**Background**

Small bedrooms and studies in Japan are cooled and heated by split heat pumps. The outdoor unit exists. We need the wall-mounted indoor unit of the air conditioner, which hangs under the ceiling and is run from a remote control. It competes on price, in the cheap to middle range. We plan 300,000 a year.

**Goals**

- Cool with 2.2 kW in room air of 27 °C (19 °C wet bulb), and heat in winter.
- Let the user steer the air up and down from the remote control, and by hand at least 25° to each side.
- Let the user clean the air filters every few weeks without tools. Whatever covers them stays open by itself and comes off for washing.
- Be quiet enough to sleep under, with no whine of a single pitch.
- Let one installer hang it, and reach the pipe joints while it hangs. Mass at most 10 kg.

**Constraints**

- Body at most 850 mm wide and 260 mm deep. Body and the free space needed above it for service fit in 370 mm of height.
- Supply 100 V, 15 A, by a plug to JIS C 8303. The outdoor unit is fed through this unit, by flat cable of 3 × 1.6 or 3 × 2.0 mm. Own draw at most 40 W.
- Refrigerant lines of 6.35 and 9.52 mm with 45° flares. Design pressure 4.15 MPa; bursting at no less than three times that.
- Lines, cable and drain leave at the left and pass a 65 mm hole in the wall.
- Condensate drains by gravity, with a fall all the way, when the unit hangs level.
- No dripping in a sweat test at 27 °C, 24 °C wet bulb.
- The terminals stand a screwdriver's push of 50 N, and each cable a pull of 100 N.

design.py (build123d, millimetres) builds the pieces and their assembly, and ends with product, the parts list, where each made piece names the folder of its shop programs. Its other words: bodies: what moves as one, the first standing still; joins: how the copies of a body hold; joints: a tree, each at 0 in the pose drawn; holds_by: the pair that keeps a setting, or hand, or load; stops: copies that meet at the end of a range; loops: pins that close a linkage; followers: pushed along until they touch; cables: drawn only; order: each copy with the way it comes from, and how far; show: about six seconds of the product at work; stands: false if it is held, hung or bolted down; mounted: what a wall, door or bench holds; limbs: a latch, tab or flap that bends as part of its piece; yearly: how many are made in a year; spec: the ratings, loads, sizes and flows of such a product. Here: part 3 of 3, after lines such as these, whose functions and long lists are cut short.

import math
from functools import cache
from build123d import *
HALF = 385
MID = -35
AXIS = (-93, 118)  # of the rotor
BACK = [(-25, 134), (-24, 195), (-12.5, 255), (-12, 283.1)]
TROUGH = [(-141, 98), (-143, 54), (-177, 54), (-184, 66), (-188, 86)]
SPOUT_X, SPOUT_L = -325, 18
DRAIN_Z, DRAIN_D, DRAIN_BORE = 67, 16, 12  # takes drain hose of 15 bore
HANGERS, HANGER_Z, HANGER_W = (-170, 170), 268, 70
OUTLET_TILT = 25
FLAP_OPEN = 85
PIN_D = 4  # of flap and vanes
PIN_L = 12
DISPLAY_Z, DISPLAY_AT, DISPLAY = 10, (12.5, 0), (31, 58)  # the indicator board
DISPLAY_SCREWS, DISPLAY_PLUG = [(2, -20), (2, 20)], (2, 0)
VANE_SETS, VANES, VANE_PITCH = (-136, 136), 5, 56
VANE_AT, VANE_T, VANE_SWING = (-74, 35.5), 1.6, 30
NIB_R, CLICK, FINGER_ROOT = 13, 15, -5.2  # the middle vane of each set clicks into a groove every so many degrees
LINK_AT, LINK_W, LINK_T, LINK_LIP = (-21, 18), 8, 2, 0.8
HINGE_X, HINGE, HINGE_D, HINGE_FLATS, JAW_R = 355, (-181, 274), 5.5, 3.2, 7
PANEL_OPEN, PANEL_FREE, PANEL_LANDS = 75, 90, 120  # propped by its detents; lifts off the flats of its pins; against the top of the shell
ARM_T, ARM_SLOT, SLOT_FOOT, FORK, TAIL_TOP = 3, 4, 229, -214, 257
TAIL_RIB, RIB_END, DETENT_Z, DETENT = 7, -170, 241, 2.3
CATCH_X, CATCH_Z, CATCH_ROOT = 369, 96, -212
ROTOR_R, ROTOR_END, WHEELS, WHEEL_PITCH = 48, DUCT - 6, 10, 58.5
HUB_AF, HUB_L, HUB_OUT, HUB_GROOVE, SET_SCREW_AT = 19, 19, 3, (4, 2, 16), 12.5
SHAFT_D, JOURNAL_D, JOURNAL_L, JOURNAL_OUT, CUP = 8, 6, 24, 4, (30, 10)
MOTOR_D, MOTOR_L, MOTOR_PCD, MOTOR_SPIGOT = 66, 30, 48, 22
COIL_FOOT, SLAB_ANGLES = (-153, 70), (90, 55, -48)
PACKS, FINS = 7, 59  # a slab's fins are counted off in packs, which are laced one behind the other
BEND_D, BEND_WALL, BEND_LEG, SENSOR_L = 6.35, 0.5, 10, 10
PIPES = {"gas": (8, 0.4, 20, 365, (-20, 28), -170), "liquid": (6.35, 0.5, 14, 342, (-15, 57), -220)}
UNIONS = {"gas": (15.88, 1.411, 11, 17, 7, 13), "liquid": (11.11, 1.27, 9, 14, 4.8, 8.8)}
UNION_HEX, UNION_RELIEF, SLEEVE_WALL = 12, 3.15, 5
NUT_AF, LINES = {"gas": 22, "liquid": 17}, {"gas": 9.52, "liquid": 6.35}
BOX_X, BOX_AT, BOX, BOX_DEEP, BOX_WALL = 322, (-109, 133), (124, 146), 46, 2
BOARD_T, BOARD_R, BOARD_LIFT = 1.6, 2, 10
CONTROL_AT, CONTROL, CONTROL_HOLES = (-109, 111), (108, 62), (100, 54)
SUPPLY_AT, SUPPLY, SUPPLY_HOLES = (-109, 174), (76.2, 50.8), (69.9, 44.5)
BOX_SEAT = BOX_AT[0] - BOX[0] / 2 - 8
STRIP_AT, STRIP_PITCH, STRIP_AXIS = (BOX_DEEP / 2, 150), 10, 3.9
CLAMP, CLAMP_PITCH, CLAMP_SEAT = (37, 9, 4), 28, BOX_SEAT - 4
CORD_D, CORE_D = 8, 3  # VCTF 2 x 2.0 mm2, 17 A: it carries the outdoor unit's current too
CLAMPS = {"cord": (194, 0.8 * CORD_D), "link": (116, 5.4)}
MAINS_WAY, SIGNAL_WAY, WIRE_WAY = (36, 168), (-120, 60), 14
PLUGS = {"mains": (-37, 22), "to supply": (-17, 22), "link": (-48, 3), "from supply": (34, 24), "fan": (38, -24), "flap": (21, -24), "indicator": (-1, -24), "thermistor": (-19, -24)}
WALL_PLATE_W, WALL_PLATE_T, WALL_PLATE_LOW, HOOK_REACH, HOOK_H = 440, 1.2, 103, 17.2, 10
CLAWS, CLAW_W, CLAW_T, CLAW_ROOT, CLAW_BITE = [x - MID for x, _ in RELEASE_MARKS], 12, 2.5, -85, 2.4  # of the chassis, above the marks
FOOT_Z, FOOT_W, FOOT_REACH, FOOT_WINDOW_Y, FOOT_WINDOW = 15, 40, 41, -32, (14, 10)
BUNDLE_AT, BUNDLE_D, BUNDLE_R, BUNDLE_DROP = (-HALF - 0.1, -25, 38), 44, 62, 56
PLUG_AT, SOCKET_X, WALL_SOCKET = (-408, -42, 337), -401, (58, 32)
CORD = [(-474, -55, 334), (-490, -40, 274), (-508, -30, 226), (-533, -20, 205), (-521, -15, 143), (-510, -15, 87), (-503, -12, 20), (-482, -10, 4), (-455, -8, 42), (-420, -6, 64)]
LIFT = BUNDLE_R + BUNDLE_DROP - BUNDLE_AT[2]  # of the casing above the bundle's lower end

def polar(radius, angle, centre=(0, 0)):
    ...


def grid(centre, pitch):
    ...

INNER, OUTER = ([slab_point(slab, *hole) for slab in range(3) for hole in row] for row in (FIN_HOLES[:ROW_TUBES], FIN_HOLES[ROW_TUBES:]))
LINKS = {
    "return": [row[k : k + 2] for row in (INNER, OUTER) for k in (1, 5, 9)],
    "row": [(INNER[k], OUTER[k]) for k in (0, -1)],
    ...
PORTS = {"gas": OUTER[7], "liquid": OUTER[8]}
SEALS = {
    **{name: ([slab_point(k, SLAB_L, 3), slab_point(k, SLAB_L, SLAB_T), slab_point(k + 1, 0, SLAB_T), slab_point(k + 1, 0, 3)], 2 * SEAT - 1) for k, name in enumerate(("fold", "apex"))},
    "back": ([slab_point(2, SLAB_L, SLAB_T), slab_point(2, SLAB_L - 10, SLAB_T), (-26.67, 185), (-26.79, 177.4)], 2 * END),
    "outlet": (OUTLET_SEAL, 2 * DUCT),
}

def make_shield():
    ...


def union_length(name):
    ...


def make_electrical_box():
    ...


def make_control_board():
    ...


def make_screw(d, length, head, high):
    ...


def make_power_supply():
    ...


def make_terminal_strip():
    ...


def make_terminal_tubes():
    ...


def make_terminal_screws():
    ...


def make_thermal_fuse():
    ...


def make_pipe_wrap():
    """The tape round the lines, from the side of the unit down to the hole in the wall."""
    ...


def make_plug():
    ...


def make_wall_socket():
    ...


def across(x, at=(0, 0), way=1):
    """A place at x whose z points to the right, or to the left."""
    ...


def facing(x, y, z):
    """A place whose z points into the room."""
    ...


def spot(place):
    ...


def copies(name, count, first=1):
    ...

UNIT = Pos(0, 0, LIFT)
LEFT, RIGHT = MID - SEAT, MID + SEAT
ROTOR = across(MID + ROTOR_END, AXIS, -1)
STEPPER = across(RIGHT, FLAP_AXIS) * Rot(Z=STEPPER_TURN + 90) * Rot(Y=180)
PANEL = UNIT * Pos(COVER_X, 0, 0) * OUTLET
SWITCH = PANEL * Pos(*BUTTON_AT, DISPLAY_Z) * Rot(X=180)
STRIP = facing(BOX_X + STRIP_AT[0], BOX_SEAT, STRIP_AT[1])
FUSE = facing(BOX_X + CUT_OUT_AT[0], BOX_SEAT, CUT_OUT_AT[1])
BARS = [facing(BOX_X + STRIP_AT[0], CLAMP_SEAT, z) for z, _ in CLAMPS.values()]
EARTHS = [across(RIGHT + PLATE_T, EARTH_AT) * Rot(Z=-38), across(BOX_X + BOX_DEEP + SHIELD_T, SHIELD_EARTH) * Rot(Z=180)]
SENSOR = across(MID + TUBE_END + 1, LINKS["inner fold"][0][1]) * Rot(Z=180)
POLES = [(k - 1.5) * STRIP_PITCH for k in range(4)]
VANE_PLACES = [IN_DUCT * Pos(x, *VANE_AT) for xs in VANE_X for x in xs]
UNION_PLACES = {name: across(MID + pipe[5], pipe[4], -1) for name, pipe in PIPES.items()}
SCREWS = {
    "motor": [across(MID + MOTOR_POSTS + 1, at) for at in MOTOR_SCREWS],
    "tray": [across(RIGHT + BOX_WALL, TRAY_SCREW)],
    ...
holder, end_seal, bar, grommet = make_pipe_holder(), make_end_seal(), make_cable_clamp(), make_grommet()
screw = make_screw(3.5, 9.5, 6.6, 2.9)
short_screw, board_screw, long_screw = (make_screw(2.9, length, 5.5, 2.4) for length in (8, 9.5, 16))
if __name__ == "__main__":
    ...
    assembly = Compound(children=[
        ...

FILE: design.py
        UNIT * Pos(X=BOX_X) * make_electrical_box(),  # Electrical box-1
        across(BOX_X + BOARD_LIFT, CONTROL_AT) * make_control_board(),  # Control board-1
        across(BOX_X + BOARD_LIFT, SUPPLY_AT) * make_power_supply(),  # Power supply-1
        across(BOX_X + BOX_DEEP) * make_shield(),  # Shield-1
        STRIP * make_terminal_strip(),  # Terminal strip-1
        STRIP * make_terminal_tubes(),  # Terminal tubes-1

        STRIP * make_terminal_screws(),  # Terminal screws-1
        FUSE * make_thermal_fuse(),  # Thermal fuse-1
        *[place * bar for place in BARS],  # Cable clamp
        *[place * Pos(s * CLAMP_PITCH / 2, 0, CLAMP[2]) * make_screw(3.5, 13, 6.6, 2.9) for place in BARS for s in (-1, 1)],  # Clip screw
        *[place * screw for places in SCREWS.values() for place in places],  # Screw
        *[across(BOX_X + BOARD_LIFT + BOARD_T, at) * board_screw for at in grid(CONTROL_AT, CONTROL_HOLES) + grid(SUPPLY_AT, SUPPLY_HOLES)],  # Board screw
        *[STRIP * Pos(s * STRIP_PITCH, 0, 7.4) * long_screw for s in (-1, 1)],  # Strip screw
        *[PANEL * Pos(*at, DISPLAY_Z + BOARD_T) * short_screw for at in DISPLAY_SCREWS],  # Indicator screw
        UNIT * Pos(BUNDLE_AT) * make_pipe_wrap(),  # Pipe wrap-1
        facing(*PLUG_AT) * make_plug(),  # Plug-1
        facing(*PLUG_AT) * make_wall_socket(),  # Wall socket-1
    ])


def made(name, material, finish, **more):
    return {name: {"folder": name.lower().replace(" ", "_"), "material": material, "finish": finish, **more}}


def bought(name, what, material, finish, **more):
    return {name: {"bought": what, "material": material, "finish": finish, **more}}


def thread(male, d, pitch, start, end):
    return {"male": male, "d": d, "pitch": pitch, "from": list(start), "to": list(end)}


def put(what, way=None, travel=60, **more):
    return {"put": [what] if isinstance(what, str) else what, **({"from": way, "travel": travel} if way else {}), **more}


def screws(use, part=slice(None)):
    first = 1 + sum(len(SCREWS[other]) for other in list(SCREWS)[: list(SCREWS).index(use)])
    return copies("Screw", len(SCREWS[use]), first)[part]


def hairpin_at(at):
    return f"Hairpin-{(INNER + OUTER).index(at) // 2 + 1}"


def cable(d, finish, *places, shift=0):
    points = [Vector(spot(place)) + Vector(0, shift, 0) for place in places]
    ways = [(b - a).normalized() for a, b in zip(points[:1] + points, points[1:] + points[-1:])]
    return {"d": d, "finish": finish, "through": [["frame", list(at), list(way)] for at, way in zip(points, ways)]}


def loom(colours, *places):
    """Thin leads side by side."""
    leads = colours.split()
    return [cable(1.2, f"{colour} rubber", *places, shift=1.3 * (k - (len(leads) - 1) / 2)) for k, colour in enumerate(leads)]


def into(board_at, at, pin=0):
    """The last stretch of a wire, down into a connector in the electrical box."""
    return [(BOX_X + BOARD_LIFT + BOARD_T + high, board_at[0] + at[0] + pin, board_at[1] + at[1]) for high in (22, 4)]


def pole(k, *along):
    return [STRIP * Pos(POLES[k], y, STRIP_AXIS) for y in along]


def mains_way(k):
    return [(BOX_X + MAINS_WAY[0], BOX_SEAT + dy, MAINS_WAY[1] + 3 * k - 3) for dy in (2, 15)]

def signal_way(k, name):
    x, (y, z) = WIRES_X + 3 - 2 * k, SIGNAL_WAY
    return [(x - 16, y, z - 12 + 2 * k), (x, y, z - 4), (x, y, z + 6), *into(CONTROL_AT, PLUGS[name])]


def in_bundle(dy, dr):
    x, y, z = BUNDLE_AT
    bend = [polar(BUNDLE_R + dr, angle, (x, z - BUNDLE_R)) for angle in (90, 120, 150, 180)]
    return [(x + 30, y + dy, z + dr), *[(at.X, y + dy, at.Y) for at in bend], (bend[-1].X, y + dy, 5 - LIFT)]


X, Y, Z, XN, YN, ZN = [1, 0, 0], [0, 1, 0], [0, 0, 1], [-1, 0, 0], [0, -1, 0], [0, 0, -1]
INWARD = [0, math.sin(math.radians(OUTLET_TILT)), math.cos(math.radians(OUTLET_TILT))]
OUTWARD = [-v for v in INWARD]
WHITE, DARK = "#f4f2ec plastic", "#1c1c1e plastic"
FAN_MOTOR, FLAP_MOTOR = "fan motor 12 V 20 W, brushless, 66 x 30, shaft 8 mm, with speed pulse output", "small geared stepper 12 V, 1:64, can 28 mm, shaft 5 mm"
TACT, TERMINALS = "tactile switch 6 x 6 x 7, surface mount, 1.6 N", "terminal strip, 4 poles, 4 mm2, 450 V, 32 A"
TIE, LAGGING = "cable tie 2.5 x 100, nylon, 80 N", "slit foam pipe insulation, 5 mm wall"

WHEEL_COPIES = ["Drive wheel-1", *copies("Rotor wheel", WHEELS - 1), "End disc-1"]
SLABS = [copies("Fin pack", PACKS, 1 + k * PACKS) for k in range(3)]
BEND_COPIES = {name: copies(name.capitalize() + " bend", len(pairs)) for name, pairs in LINKS.items()}
LEAD_VANES = (VANES // 2 + 1, VANES // 2 + 1 + VANES)
EARTH_STACK = ("Earth tag", "Lock washer", "Machine screw")
HANDS = {"left": -1, "right": 1}
WIRES_X = BOX_X + BOX_DEEP - 6
CORES = [("brown rubber", -3.96), ("blue rubber", 3.96)]
CORD_IN, LINK_IN = ([bar * Pos(0, way * y, -gap / 2) for y in (9, 0, -reach)] for bar, (_, gap), way, reach in zip(BARS, CLAMPS.values(), (1, -1), (21, 10)))
CLAMP_SCREWS = [((x, y, 5.65), (x, y, 11.9)) for x in POLES for y in (-4.8, 4.8)]

product = {
    "name": "Wall-mounted air conditioner, indoor unit",
    "yearly": 300000,
    "pieces": {
        **made("Chassis", "HIPS", DARK),
        **made("Shell", "HIPS", WHITE),
        **made("Front panel", "ABS", "#f7f6f4 plastic"),
        **made("Flap", "ABS", "#f7f6f4 plastic"),
        **made("Drain pan", "HIPS", DARK),
        **made("Wall plate", "galvanised steel DX51D", "zinc steel"),
        **made("Pan insulation", "foam", "dark grey foam"),
        **{name: entry for piece in ("Pan lining", "Scroll lining", "End seal", *[seal.capitalize() + " seal" for seal in SEALS]) for name, entry in made(piece, "foam", "dark grey foam").items()},
        **made("Drip tray", "HIPS", DARK),
        **made("Pipe holder", "PP", DARK),
        **made("Cable clamp", "PA6-GF30", "white plastic"),
        **made("Vane", "PP", DARK),
        **made("Vane link", "PP", DARK),
        **made("Filter frame", "PP", "light grey plastic"),
        **made("Service cover", "ABS V0", WHITE),
        **made("Indicator cover", "ABS", WHITE),
        **made("Receiver window", "PC", "#3a3d3c plastic"),
        **made("Lamp lens", "PC", "clear"),
        **made("Button", "ABS", WHITE),
        **made("Indicator board", "FR4", "green circuit board"),
        **made("Control board", "FR4", "green circuit board"),
        **made("Drive wheel", "SAN", DARK),
        **made("Rotor wheel", "SAN", DARK),
        **made("End disc", "SAN", DARK),
        **made("Hub", "aluminium 6061-T6", "aluminium", threads=[thread(False, 4, 0.7, (0, HUB_AF / 2, SET_SCREW_AT), (0, SHAFT_D / 2, SET_SCREW_AT))]),
        **made("Bearing mount", "rubber EPDM", "black rubber"),
        **made("Bearing bush", "acetal (POM)", "white plastic"),
        **made("Motor plate", "galvanised steel DX51D", "zinc steel"),
        **made("Coil plate", "galvanised steel DX51D", "zinc steel"),
        **made("Shield", "galvanised steel DX51D", "zinc steel"),
        **made("Fin pack", "aluminium 1050-H14", "aluminium"),
        # Annealed refrigeration tube, which bears the row bend's stretch
        **{name: entry for piece in ("Hairpin", "Gas pipe", "Liquid pipe", *[link.capitalize() + " bend" for link in LINKS]) for name, entry in made(piece, "copper", "copper").items()},
        **made("Gas union", "brass C360", "brass"),
        **made("Liquid union", "brass C360", "brass"),
        **made("Electrical box", "ABS V0", "#d9d4c4 plastic"),
        **bought("Filter mesh", "woven PP air filter mesh, cut to size", "fabric", "dark grey fabric", grams=6),
        **bought("Fan motor", FAN_MOTOR, "aluminium and copper", "aluminium", grams=300, threads=[thread(False, 4, 0.7, polar(MOTOR_PCD / 2, 90 * k), polar(MOTOR_PCD / 2, 90 * k) - Vector(0, 0, 6)) for k in range(4)]),
        **bought("Fan shaft", FAN_MOTOR, "steel", "steel", grams=21),
        **bought("Flap motor", FLAP_MOTOR, "zinc steel", "zinc steel", grams=38),
        **bought("Flap motor cover", FLAP_MOTOR, "abs", "blue plastic", grams=1),
        **bought("Flap motor shaft", FLAP_MOTOR, "steel", "steel", grams=2),
        **bought("Switch body", TACT, "pa6", "black plastic", grams=0.25),
        **bought("Switch plunger", TACT, "pom", "grey plastic", grams=0.05),
        **bought("Power supply", "open frame power supply 100-240 V to 12 V, 2.5 A, 30 W", "circuit board", "green circuit board", grams=68),
        **bought("Terminal strip", TERMINALS, "pa6", "white plastic", grams=6),
        **bought("Terminal tubes", TERMINALS, "brass", "brass", grams=6.8, threads=[thread(False, 3, 0.5, a, (*a[:2], 6.275)) for a, _ in CLAMP_SCREWS]),
        **bought("Terminal screws", TERMINALS, "zinc steel", "zinc steel", grams=2.6, threads=[thread(True, 3, 0.5, *ends) for ends in CLAMP_SCREWS]),
        **bought("Thermal fuse", "thermal fuse 102 C, 2 A 250 V, flat, radial leads", "pbt", "black plastic", grams=0.4),
        **bought("Motor grommet", "rubber grommet for a 10 mm hole, 10 x 7, 1 mm panel", "rubber", "black rubber", grams=0.6, flexible=True),
        **bought("Washer", "large or penny washer ISO7093 M4, 12 x 1, zinc steel", "zinc steel", "zinc steel", grams=0.8),
        **bought("Earth tag", "crimp ring terminal M4, blue, 1.5-2.5 mm2", "copper, tinned", "tin", grams=0.8),
        **bought("Lock washer", "spring lock washer M4, DIN 127 B, 4.1 x 7.6 x 0.9", "zinc steel", "zinc steel", grams=0.2),
        **bought("Coil thermistor", "NTC thermistor 10 k with spring clip for 6.35 tube", "copper", "copper", grams=3),
        **{name: entry for size, (d, pitch, length, *_) in UNIONS.items() for name, entry in bought(f"{size.capitalize()} flare nut", f"flare nut for {LINES[size]} tube, 45 degrees", "brass", "brass", threads=[thread(False, d, pitch, (0, 0, 0), (0, 0, length))]).items()},
        **bought("Gas sleeve", f"{LAGGING}, for 8 tube", "foam", "light grey foam", grams=4),
        **bought("Liquid sleeve", f"{LAGGING}, for 6.35 tube", "foam", "light grey foam", grams=4),
        **bought("Drain hose", "drain hose, 15 bore", "TPE", "light grey rubber"),
        **bought("Gutter hose", "hose, 12 bore", "rubber EPDM", "light grey rubber"),
        **bought("Drain sleeve", "slit foam pipe insulation, 4 mm wall, for 20 hose", "foam", "light grey foam", grams=1),
        **bought("Gutter sleeve", "slit foam pipe insulation, 4 mm wall, for 16 hose", "foam", "light grey foam", grams=1),
        **bought("Drain tie", TIE, "pa66", "white plastic", grams=0.3, flexible=True),
        **bought("Gutter tie", TIE, "pa66", "white plastic", grams=0.3, flexible=True),
        **bought("Pipe wrap", "adhesive pipe tape, wound round the lines", "PVC", "#d8d0bd plastic", grams=30),
        **bought("Plug", "angled mains plug JIS C 8303, 125 V 15 A, moulded on its cord of 2 x 2.0 mm2", "PVC", WHITE, grams=30),
        **bought("Wall socket", "surface socket JIS C 8303, 125 V 15 A", "abs", "#dcd8c8 plastic", grams=60),  # the building's
        "Journal": {"bought": f"ISO2338 {JOURNAL_D}x{JOURNAL_L}", "material": "stainless steel 304", "finish": "stainless steel"},
        **bought("Flap end pin", f"half-length grooved pin {PIN_D} x {PIN_L}, stainless A2, ISO 8745", "stainless steel 304", "stainless steel"),
        **bought("Flap middle pin", f"centre grooved pin {PIN_D} x {PIN_L}, stainless A2, ISO 8742", "stainless steel 304", "stainless steel"),
        "Set screw": {"bought": "ISO4026 M4x6"},  # has a thread-locking patch
        "Machine screw": {"bought": "ISO7045 M4x6"},
        "Clinch nut": {"bought": "CLINCH M4"},
        "Screw": {"bought": "TAPPING 3.5x9.5"},
        "Clip screw": {"bought": "TAPPING 3.5x13"},
        "Board screw": {"bought": "TAPPING 2.9x9.5"},
        "Strip screw": {"bought": "TAPPING 2.9x16"},
        "Indicator screw": {"bought": "TAPPING 2.9x8"},
    },
    "bodies": {
        "frame": [],
        "rotor": [*WHEEL_COPIES, "Hub-1", "Journal-1", "Set screw-1", "Fan shaft-1"],
        "flap": ["Flap-1", "Flap motor shaft-1"],
        "panel": ["Front panel-1"],
        "button": ["Button-1", "Switch plunger-1"],
        **{f"vane {k}": [f"Vane-{k}"] for k in range(1, 2 * VANES + 1)},
        **{f"link {k}": [f"Vane link-{k}"] for k in (1, 2)},
    },
    "joins": [
        *[[a, b, "weld"] for a, b in zip(WHEEL_COPIES, WHEEL_COPIES[1:])],  # ultrasonic
        ["Drive wheel-1", "Hub-1", "overmould"],
        ["End disc-1", "Journal-1", "overmould"],
        ["Bearing mount-1", "Chassis-1", "press"],
        ["Bearing bush-1", "Bearing mount-1", "press"],
        *[[f"Hairpin-{k + 1}", other, "crimp"] for k in range(12) for other in SLABS[k % 6 // 2] + copies("Coil plate", 2)],  # expanded from inside
        *[[copy, hairpin_at(at), "solder"] for name, pairs in LINKS.items() for copy, pair in zip(BEND_COPIES[name], pairs) for at in pair],  # brazed by torch, like the pipes below
        *[[f"{name.capitalize()} pipe-1", other, how] for name in PIPES for other, how in ((hairpin_at(PORTS[name]), "solder"), (f"{name.capitalize()} union-1", "solder"))],
        *[[f"{name.capitalize()} pipe-1", f"{name.capitalize()} sleeve-1", "press"] for name in PIPES],  # closed round the pipe and taped
        ["Clinch nut-1", "Coil plate-2", "press"],
        ["Clinch nut-2", "Shield-1", "press"],
        ["Coil thermistor-1", "Inner fold bend-1", "snap"],
        *[[foam, "Drain pan-1", "glue"] for foam in (*copies("Pan insulation", 2), "Pan lining-1", "Outlet seal-1")],
        *[[foam, "Chassis-1", "glue"] for foam in ("Scroll lining-1", "Back seal-1")],
        *[[foam, pack, "glue"] for foam, pack in (("Fold seal-1", SLABS[1][3]), ("Apex seal-1", SLABS[1][3]), ("End seal-1", SLABS[1][0]), ("End seal-2", SLABS[1][-1]))],  # adhesive backs
        *[[grommet, "Motor plate-1", "snap"] for grommet in copies("Motor grommet", 3)],
        *[[f"{name} hose-1", f"{name} sleeve-1", "press"] for name in ("Drain", "Gutter")],  # closed round the hose and taped
        ["Flap end pin-1", "Chassis-1", "press"],
        ["Flap middle pin-1", "Drain pan-1", "press"],
        *[["Flap-1", pin, "snap"] for pin in ("Flap end pin-1", "Flap middle pin-1")],
        *[[vane, "Chassis-1", "snap"] for vane in copies("Vane", 2 * VANES)],
        *[[f"Vane link-{n}", f"Vane-{k}", "snap"] for n, k in enumerate(LEAD_VANES, 1)],
        ["Drain hose-1", "Drain pan-1", "press"],
        ["Pipe wrap-1", "Drain hose-1", "glue"],  # adhesive tape
        ["Gutter hose-1", "Chassis-1", "press"],
        ["Gutter hose-1", "Drain pan-1", "press"],
        ["Drain tie-1", "Drain hose-1", "clamp"],
        *[[tie, "Gutter hose-1", "clamp"] for tie in copies("Gutter tie", 2)],
        ["Shell-1", "Chassis-1", "snap"],  # barbs above; below, the floor's hooks hang on the toes
        ["Front panel-1", "Shell-1", "snap"],
        *[[f"Filter frame-{k}", other, how] for k in (1, 2) for other, how in ((f"Filter mesh-{k}", "overmould"), ("Shell-1", "snap"))],
        ["Indicator cover-1", "Shell-1", "snap"],
        ["Receiver window-1", "Indicator cover-1", "glue"],
        ["Lamp lens-1", "Indicator cover-1", "glue"],
        ["Switch body-1", "Indicator board-1", "solder"],
        ["Button-1", "Switch plunger-1", "press"],  # pushed on; it is the flange behind the cover that keeps it in
        ["Chassis-1", "Wall plate-1", "snap"],  # hangs on the two hooks, and its claws snap into the two feet
        ["Plug-1", "Wall socket-1", "press"],  # gripped by the socket's contact springs
    ],
    "joints": [
        {"name": "fan", "type": "hinge", "on": "frame", "moves": "rotor", "at": spot(ROTOR), "axis": XN},
        {"name": "flap", "type": "hinge", "on": "frame", "moves": "flap", "at": spot(STEPPER), "axis": X, "range": [0, FLAP_OPEN], "holds_by": ["Flap motor shaft-1", "Flap motor-1"]},
        {"name": "panel", "type": "hinge", "on": "frame", "moves": "panel", "at": spot((0, *HINGE)), "axis": XN, "range": [0, PANEL_LANDS], "holds_by": ["left tail", "Shell-1"]},  # and by the right tail
        {"name": "button", "type": "slide", "on": "frame", "moves": "button", "at": spot(SWITCH), "axis": INWARD, "range": [0, 0.25]},
        *[{"name": f"vane {k}", "type": "hinge", "on": "frame", "moves": f"vane {k}", "at": spot(place), "axis": Z, **({"range": [-VANE_SWING, VANE_SWING], "holds_by": [f"finger {k}", "Chassis-1"]} if k in LEAD_VANES else {})} for k, place in enumerate(VANE_PLACES, 1)],
        *[{"name": f"link {n}", "type": "hinge", "on": f"vane {k}", "moves": f"link {n}", "at": spot(VANE_PLACES[k - 1] * Pos(0, *LINK_AT)), "axis": Z} for n, k in enumerate(LEAD_VANES, 1)],
    ],
    "loops": [{"between": [f"link {(k - 1) // VANES + 1}", f"vane {k}"], "at": spot(place * Pos(0, *LINK_AT)), "axis": Z} for k, place in enumerate(VANE_PLACES, 1) if k not in LEAD_VANES],
    "stops": [
        *[{"joint": "flap", "at": angle, "between": ["Flap-1", "Drain pan-1"]} for angle in (0, FLAP_OPEN)],
        {"joint": "panel", "at": PANEL_LANDS, "between": ["Front panel-1", "Shell-1"]},
        *[{"joint": f"vane {k}", "at": s * VANE_SWING, "between": [f"Vane-{k}", f"Vane link-{n}"]} for n, k in enumerate(LEAD_VANES, 1) for s in (-1, 1)],
    ],
    "limbs": [
        # The ribbed root of a tail gives too, more than its plain end does
        *[{"name": f"{hand} tail", "of": "Front panel-1", "box": [[s * HINGE_X - 8, RIB_END + 0.2, SLOT_FOOT], [s * HINGE_X + 8, HINGE[0] + 35, TAIL_TOP]], "at": spot((s * HINGE_X, RIB_END + 0.2, SLOT_FOOT)), "axis": [0, 0, s], "range": [0, 10]} for hand, s in HANDS.items()],
        *[{"name": f"{hand} catch", "of": "Front panel-1", "box": [[s * CATCH_X - 5, CATCH_ROOT, CATCH_Z - 3], [s * CATCH_X + 5, CATCH_ROOT + 22, CATCH_Z + 3]], "at": spot((s * CATCH_X, CATCH_ROOT, CATCH_Z)), "axis": X, "range": [0, 4]} for hand, s in HANDS.items()],
        *[{"name": f"{hand} claw", "of": "Chassis-1", "box": [[x - CLAW_W / 2 - 1, CLAW_ROOT, 3], [x + CLAW_W / 2 + 1, FOOT_WINDOW_Y + 6, FOOT_Z + 5]], "at": spot((MID + x, CLAW_ROOT, FOOT_Z + 3)), "axis": X, "range": [0, 3]} for hand, x in zip(HANDS, CLAWS)],
        *[{"name": f"finger {k}", "of": f"Vane-{k}", "box": [[-2, -NIB_R - 2, -2], [2, FINGER_ROOT, 2.6]], "at": spot(VANE_PLACES[k - 1] * Pos(0, FINGER_ROOT, 1.3)), "axis": XN, "range": [0, 7]} for k in LEAD_VANES],
    ],
    "followers": [
        *[{"joint": f"{hand} {limb}", "between": [f"{hand} {limb}", "Shell-1"], "toward": -1} for hand in HANDS for limb in ("tail", "catch")],
        *[{"joint": f"finger {k}", "between": [f"finger {k}", "Chassis-1"], "toward": -1} for k in LEAD_VANES],
    ],
    "cables": [
        # The cord comes over the box to the top of the strip, where its cores share twin ferrules with the unit's own leads.
        cable(CORD_D, "#e6e0cf rubber", facing(*PLUG_AT) * Pos(-36, 0, 15), *CORD, (-HALF, -6, 68), (-330, -8, 72), (-270, -8, 72), (230, -8, 72), (268, -14, 76), (292, -35, 82), (338, -38, 96), (349, -38, 130), (349, -38, 195), (349, -56, 212), (347, -160, 213), *CORD_IN),
        *[cable(CORE_D, colour, CORD_IN[-1], *pole(k, 14, 3)) for k, (colour, _) in enumerate(CORES)],
        # Live, neutral, signal and earth to the outdoor unit have the lower screws to themselves; the flat cable is drawn round
        cable(6.2, "light grey rubber", *in_bundle(13, 4)[::-1], (-310, -7, 42), (-260, -7, 42), (250, -7, 42), (282, -14, 43), (304, -42, 42), (352, -80, 44), (352, -150, 48), (345, -178, 66), *LINK_IN),
        *[cable(2.4, f"{colour} rubber", LINK_IN[-1], *pole(k, -14, -3)) for k, colour in enumerate(("brown", "blue", "red", "green"))],
        # The thermal fuse lies in the board's live lead; without the board's signal the outdoor unit stops.
        cable(2, CORES[0][0], *pole(0, 3, 15), *[FUSE * Pos(-1.5, y, -1.4) for y in (8, 2)]),
        cable(2, CORES[0][0], *[FUSE * Pos(1.5, y, -1.4) for y in (2, 8)], *mains_way(0), *into(CONTROL_AT, PLUGS["mains"], CORES[0][1])),
        cable(2, CORES[1][0], *pole(1, 3, 16), *mains_way(1), *into(CONTROL_AT, PLUGS["mains"], CORES[1][1])),
        cable(2, "red rubber", *pole(2, 3, 16), *mains_way(2), *into(CONTROL_AT, PLUGS["link"])),
        cable(2.4, "green rubber", *pole(3, 3, 14), (339, -182, 172), (339, -181, 183), (320, -177, 188), (318, -125, 210), (316, -85, 198), (304, -77, 188), EARTHS[0] * Pos(22, 0, 8), *[EARTHS[0] * Pos(x, 0, 2) for x in (14, 8)]),
        cable(2.4, "green rubber", *pole(3, 3, 14), (351, -182, 172), (351, -181, 183), (366, -179, 186), (372, -172, 195), *[EARTHS[1] * Pos(x, 0, 2) for x in (20, 8)]),
        *[cable(2, colour, *into(CONTROL_AT, PLUGS["to supply"], pin)[::-1], *into(SUPPLY_AT, (-34.5, pin))) for colour, pin in CORES],
        *[cable(1.6, colour, *into(SUPPLY_AT, (34.5, pin))[::-1], *into(CONTROL_AT, PLUGS["from supply"], pin)) for colour, pin in (("red rubber", -1.25), ("black rubber", 1.25))],
        # A service loop lets the indicator cover hang well outside the shell while its plug is put on or pulled.
        *loom("red white white white white white white black", *[PANEL * Pos(*DISPLAY_PLUG, DISPLAY_Z + high) for high in (BOARD_T, 10)], (308, -112, 30), (312, -60, 18), (330, -44, 14), (362, -30, 14), (370, -55, 18), (340, -75, 24), (335, -105, 34), *signal_way(0, "indicator")),
        *loom("red orange yellow pink blue", *[STEPPER * Pos(0, y, -15) for y in (-25, -29)], *signal_way(1, "flap")),
        *loom("white yellow black red", (RIGHT + 18, AXIS[0] + 8, AXIS[1] - 32), (RIGHT + 20, AXIS[0] + 8, 60), *signal_way(2, "fan")),
        *loom("black black", *[SENSOR * Pos(x, 0, SENSOR_L + z) for x, z in ((6, 0), (12, 2), (28, 2))], (314, -182, 140), (317, -168, 104), (318.5, -142, 112), (318.5, -128, 90), (320, -122, 54), *signal_way(3, "thermistor")),
        # The installer's lines; each ends in a flare that its nut squeezes onto the union's cone
        *[cable(LINES[name], "copper", *[UNION_PLACES[name] * Pos(Z=union_length(name) + z) for z in (0, 25)], *in_bundle(*at)) for name, at in (("gas", (3, 11)), ("liquid", (-8, 14)))],
    ],
    "order": [
        {"group": "earthed plate", "steps": [put("Coil plate-2"), put("Clinch nut-1", XN)]},
        {"group": "shield", "steps": [put("Shield-1"), put("Clinch nut-2", XN)]},
        {"group": "coil", "steps": [
            put("Coil plate-1"),
            *[put(slab, [0, *tuple(polar(1, angle + 90))[:2]], 120) for slab, angle in zip(SLABS, SLAB_ANGLES)],
            put("@earthed plate", X),
            put(copies("Hairpin", 12), XN, 640),
            put(sum(BEND_COPIES.values(), []), X),
            *[step for name in ("Liquid", "Gas") for step in (put(f"{name} pipe-1", path=[[45, 0, 0], [0, 130, 0]]), put(f"{name} union-1", path=[[-10, 0, 0], [0, 40, 0]]))],
            put("Fold seal-1", [0, -1, 0.3]),
            put("Apex seal-1", Z),
            put(copies("End seal", 2), [0, 0.3, -1], 200),
        ]},
        {"group": "rotor", "steps": [put("Hub-1"), put("Drive wheel-1", XN), *[put(wheel, XN) for wheel in WHEEL_COPIES[1:-1]], {"group": "end", "steps": [put("Journal-1"), put("End disc-1", X)]}, put("@end", XN)]},
        {"group": "bearing", "steps": [put("Bearing mount-1"), put("Bearing bush-1", X)]},
        {"group": "motor", "steps": [put("Motor plate-1"), put(copies("Motor grommet", 3), X), put(["Fan motor-1", "Fan shaft-1"], X), put(copies("Lock washer", 4, 3), XN), put(copies("Machine screw", 4, 3), XN)]},
        {"group": "pan", "steps": [put("Drain pan-1"), put(copies("Pan insulation", 2), ZN), put("Pan lining-1", Z), put("Outlet seal-1", YN), put("Flap middle pin-1", X, 340)]},
        {"group": "indicator", "steps": [
            put("Indicator cover-1"),
            put(["Receiver window-1", "Lamp lens-1"], INWARD),
            {"group": "display", "steps": [put("Indicator board-1"), put(["Switch body-1", "Switch plunger-1"], OUTWARD), put("Button-1", OUTWARD)]},
            put("@display", INWARD),
            put(copies("Indicator screw", 2), INWARD),
        ]},
        *[{"group": f"filter {k}", "steps": [put(f"Filter mesh-{k}"), put(f"Filter frame-{k}", YN, 200)]} for k in (1, 2)],
        put("Chassis-1"),
        put("Scroll lining-1", Y, 100),
        put("Flap end pin-1", XN),
        put("Gutter hose-1", ZN, 150),
        put(copies("Vane", 2 * VANES), path=[[0, 0, 12], [0, -160, 40]]),
        put(copies("Vane link", 2), path=[[0, 0, 12], [0, -140, 40]]),
        put("@rotor", YN, 160),
        put("@bearing", XN),
        put("@motor", X, 80),
        put(copies("Washer", 3), X),
        put(screws("motor"), X),
        put("Set screw-1", YN, 110),
        put("@pan", YN, 90),
        put(screws("pan", slice(1)), XN),

        put(screws("pan", slice(1, 2)), X),
        put("@coil", path=[[0, 0, 30], [690, 0, 0]]),  # slid in over the rotor, its pipes behind the chassis, and lowered
        put(screws("coil", slice(2)), XN),
        put(screws("coil", slice(2, 4)), X),
        put(["Gas sleeve-1", "Liquid sleeve-1"], in_place="opened"),
        put(copies("Pipe holder", 2), Y),
        put(screws("holder"), Y),
        put("Back seal-1", [0, -0.3, 1], 120),
        put("Coil thermistor-1", YN),
        *[put(f"{piece}-1", X) for piece in EARTH_STACK],
        put("Drip tray-1", X),
        put(screws("tray"), X),
        put("Flap-1", OUTWARD),
        put(["Flap motor-1", "Flap motor cover-1", "Flap motor shaft-1"], X),
        put(screws("stepper"), X),
        put("Drain hose-1", Y, 150),
        put(["Drain tie-1", *copies("Gutter tie", 2)], in_place="tied"),
        *[put(f"{name} sleeve-1", in_place="opened") for name in ("Drain", "Gutter")],

        put("Electrical box-1", X, 70),
        put(screws("box"), X, 110),
        put("Control board-1", X),
        put(copies("Board screw", 4), X),
        put("Power supply-1", X),
        put(copies("Board screw", 4, 5), X),
        put("Thermal fuse-1", YN),
        put(["Terminal strip-1", "Terminal tubes-1", "Terminal screws-1"], YN),
        put(copies("Strip screw", 2), YN),
        put(copies("Cable clamp", 2), YN),
        put(copies("Clip screw", 4), YN),
        put("@shield", X),
        put(screws("shield"), X),
        *[put(f"{piece}-2", X) for piece in EARTH_STACK],
        put("Shell-1", YN, 220),
        put(screws("shell"), YN),
        put("@indicator", OUTWARD),  # its loom is drawn out through the opening and plugged on first
        put("Service cover-1", YN),
        put(screws("service"), YN),
        put("@filter 1", YN, 200),
        put("@filter 2", YN, 200),
        put("Front panel-1", turn={"at": spot((0, *HINGE)), "axis": XN, "angle": PANEL_FREE}, path=[[0, 0, JAW_R + 3], [0, -80, 0]]),
        put(["Gas flare nut-1", "Liquid flare nut-1"], path=[[-30, 0, 0], [0, 60, 0]]),
        put("Wall plate-1", turn={"at": spot((0, BACK[-1][0] - 0.3, HANGER_Z)), "axis": X, "angle": 11}, path=[[0, 0, 1 - HOOK_H], [0, 60, 0]]),  # hung on its hooks, then swung in until the claws click
        put("Pipe wrap-1", in_place="wound"),
        put("Wall socket-1", YN),
        put("Plug-1", YN),
    ],
    "show": [
        {"light": True, "seconds": 0.5},
        {"move": {"flap": 80}, "seconds": 1.5},
        {"move": {"fan": 1080, "flap": 45, **{f"vane {k}": angle for k, angle in zip(LEAD_VANES, (25, -25))}}, "seconds": 2, "steady": True},
        {"move": {"fan": 2160, "flap": 70, **{f"vane {k}": 0 for k in LEAD_VANES}}, "seconds": 1.5, "steady": True},
        {"move": {"flap": 0, "panel": PANEL_OPEN}, "seconds": 1.5},
    ],
    "stands": False,
    "mounted": ["Wall plate-1", "Wall socket-1"],
    "spec": {
        "volts": 100,
        "watts": 30,  # this unit's own; the outdoor unit's current only passes through the terminal strip
        "work": [{"drive": "flap", "by": "motor", "out": "flap", "travel": FLAP_OPEN, "rated": 34}],
        "loads": [{"in": name, "bar": 41.5} for name in ("Hairpin-1", "Gas pipe-1", "Liquid pipe-1")],
        "mates": [["Gas union-1", "5/8-18"], ["Liquid union-1", "7/16-20"]],
        "flows": [
            {"of": "refrigerant", "bar": 41.5, "in": spot(UNION_PLACES["liquid"] * Pos(Z=UNION_HEX)), "out": spot(UNION_PLACES["gas"] * Pos(Z=UNION_HEX)), "bore": 4},
            {"of": "water", "in": spot((MID + SPOUT_X, TROUGH[1][0] + 2, DRAIN_Z)), "out": spot((BUNDLE_AT[0] - BUNDLE_R + 10, BUNDLE_AT[1], 5 - LIFT)), "bore": 10},
        ],
    },
}
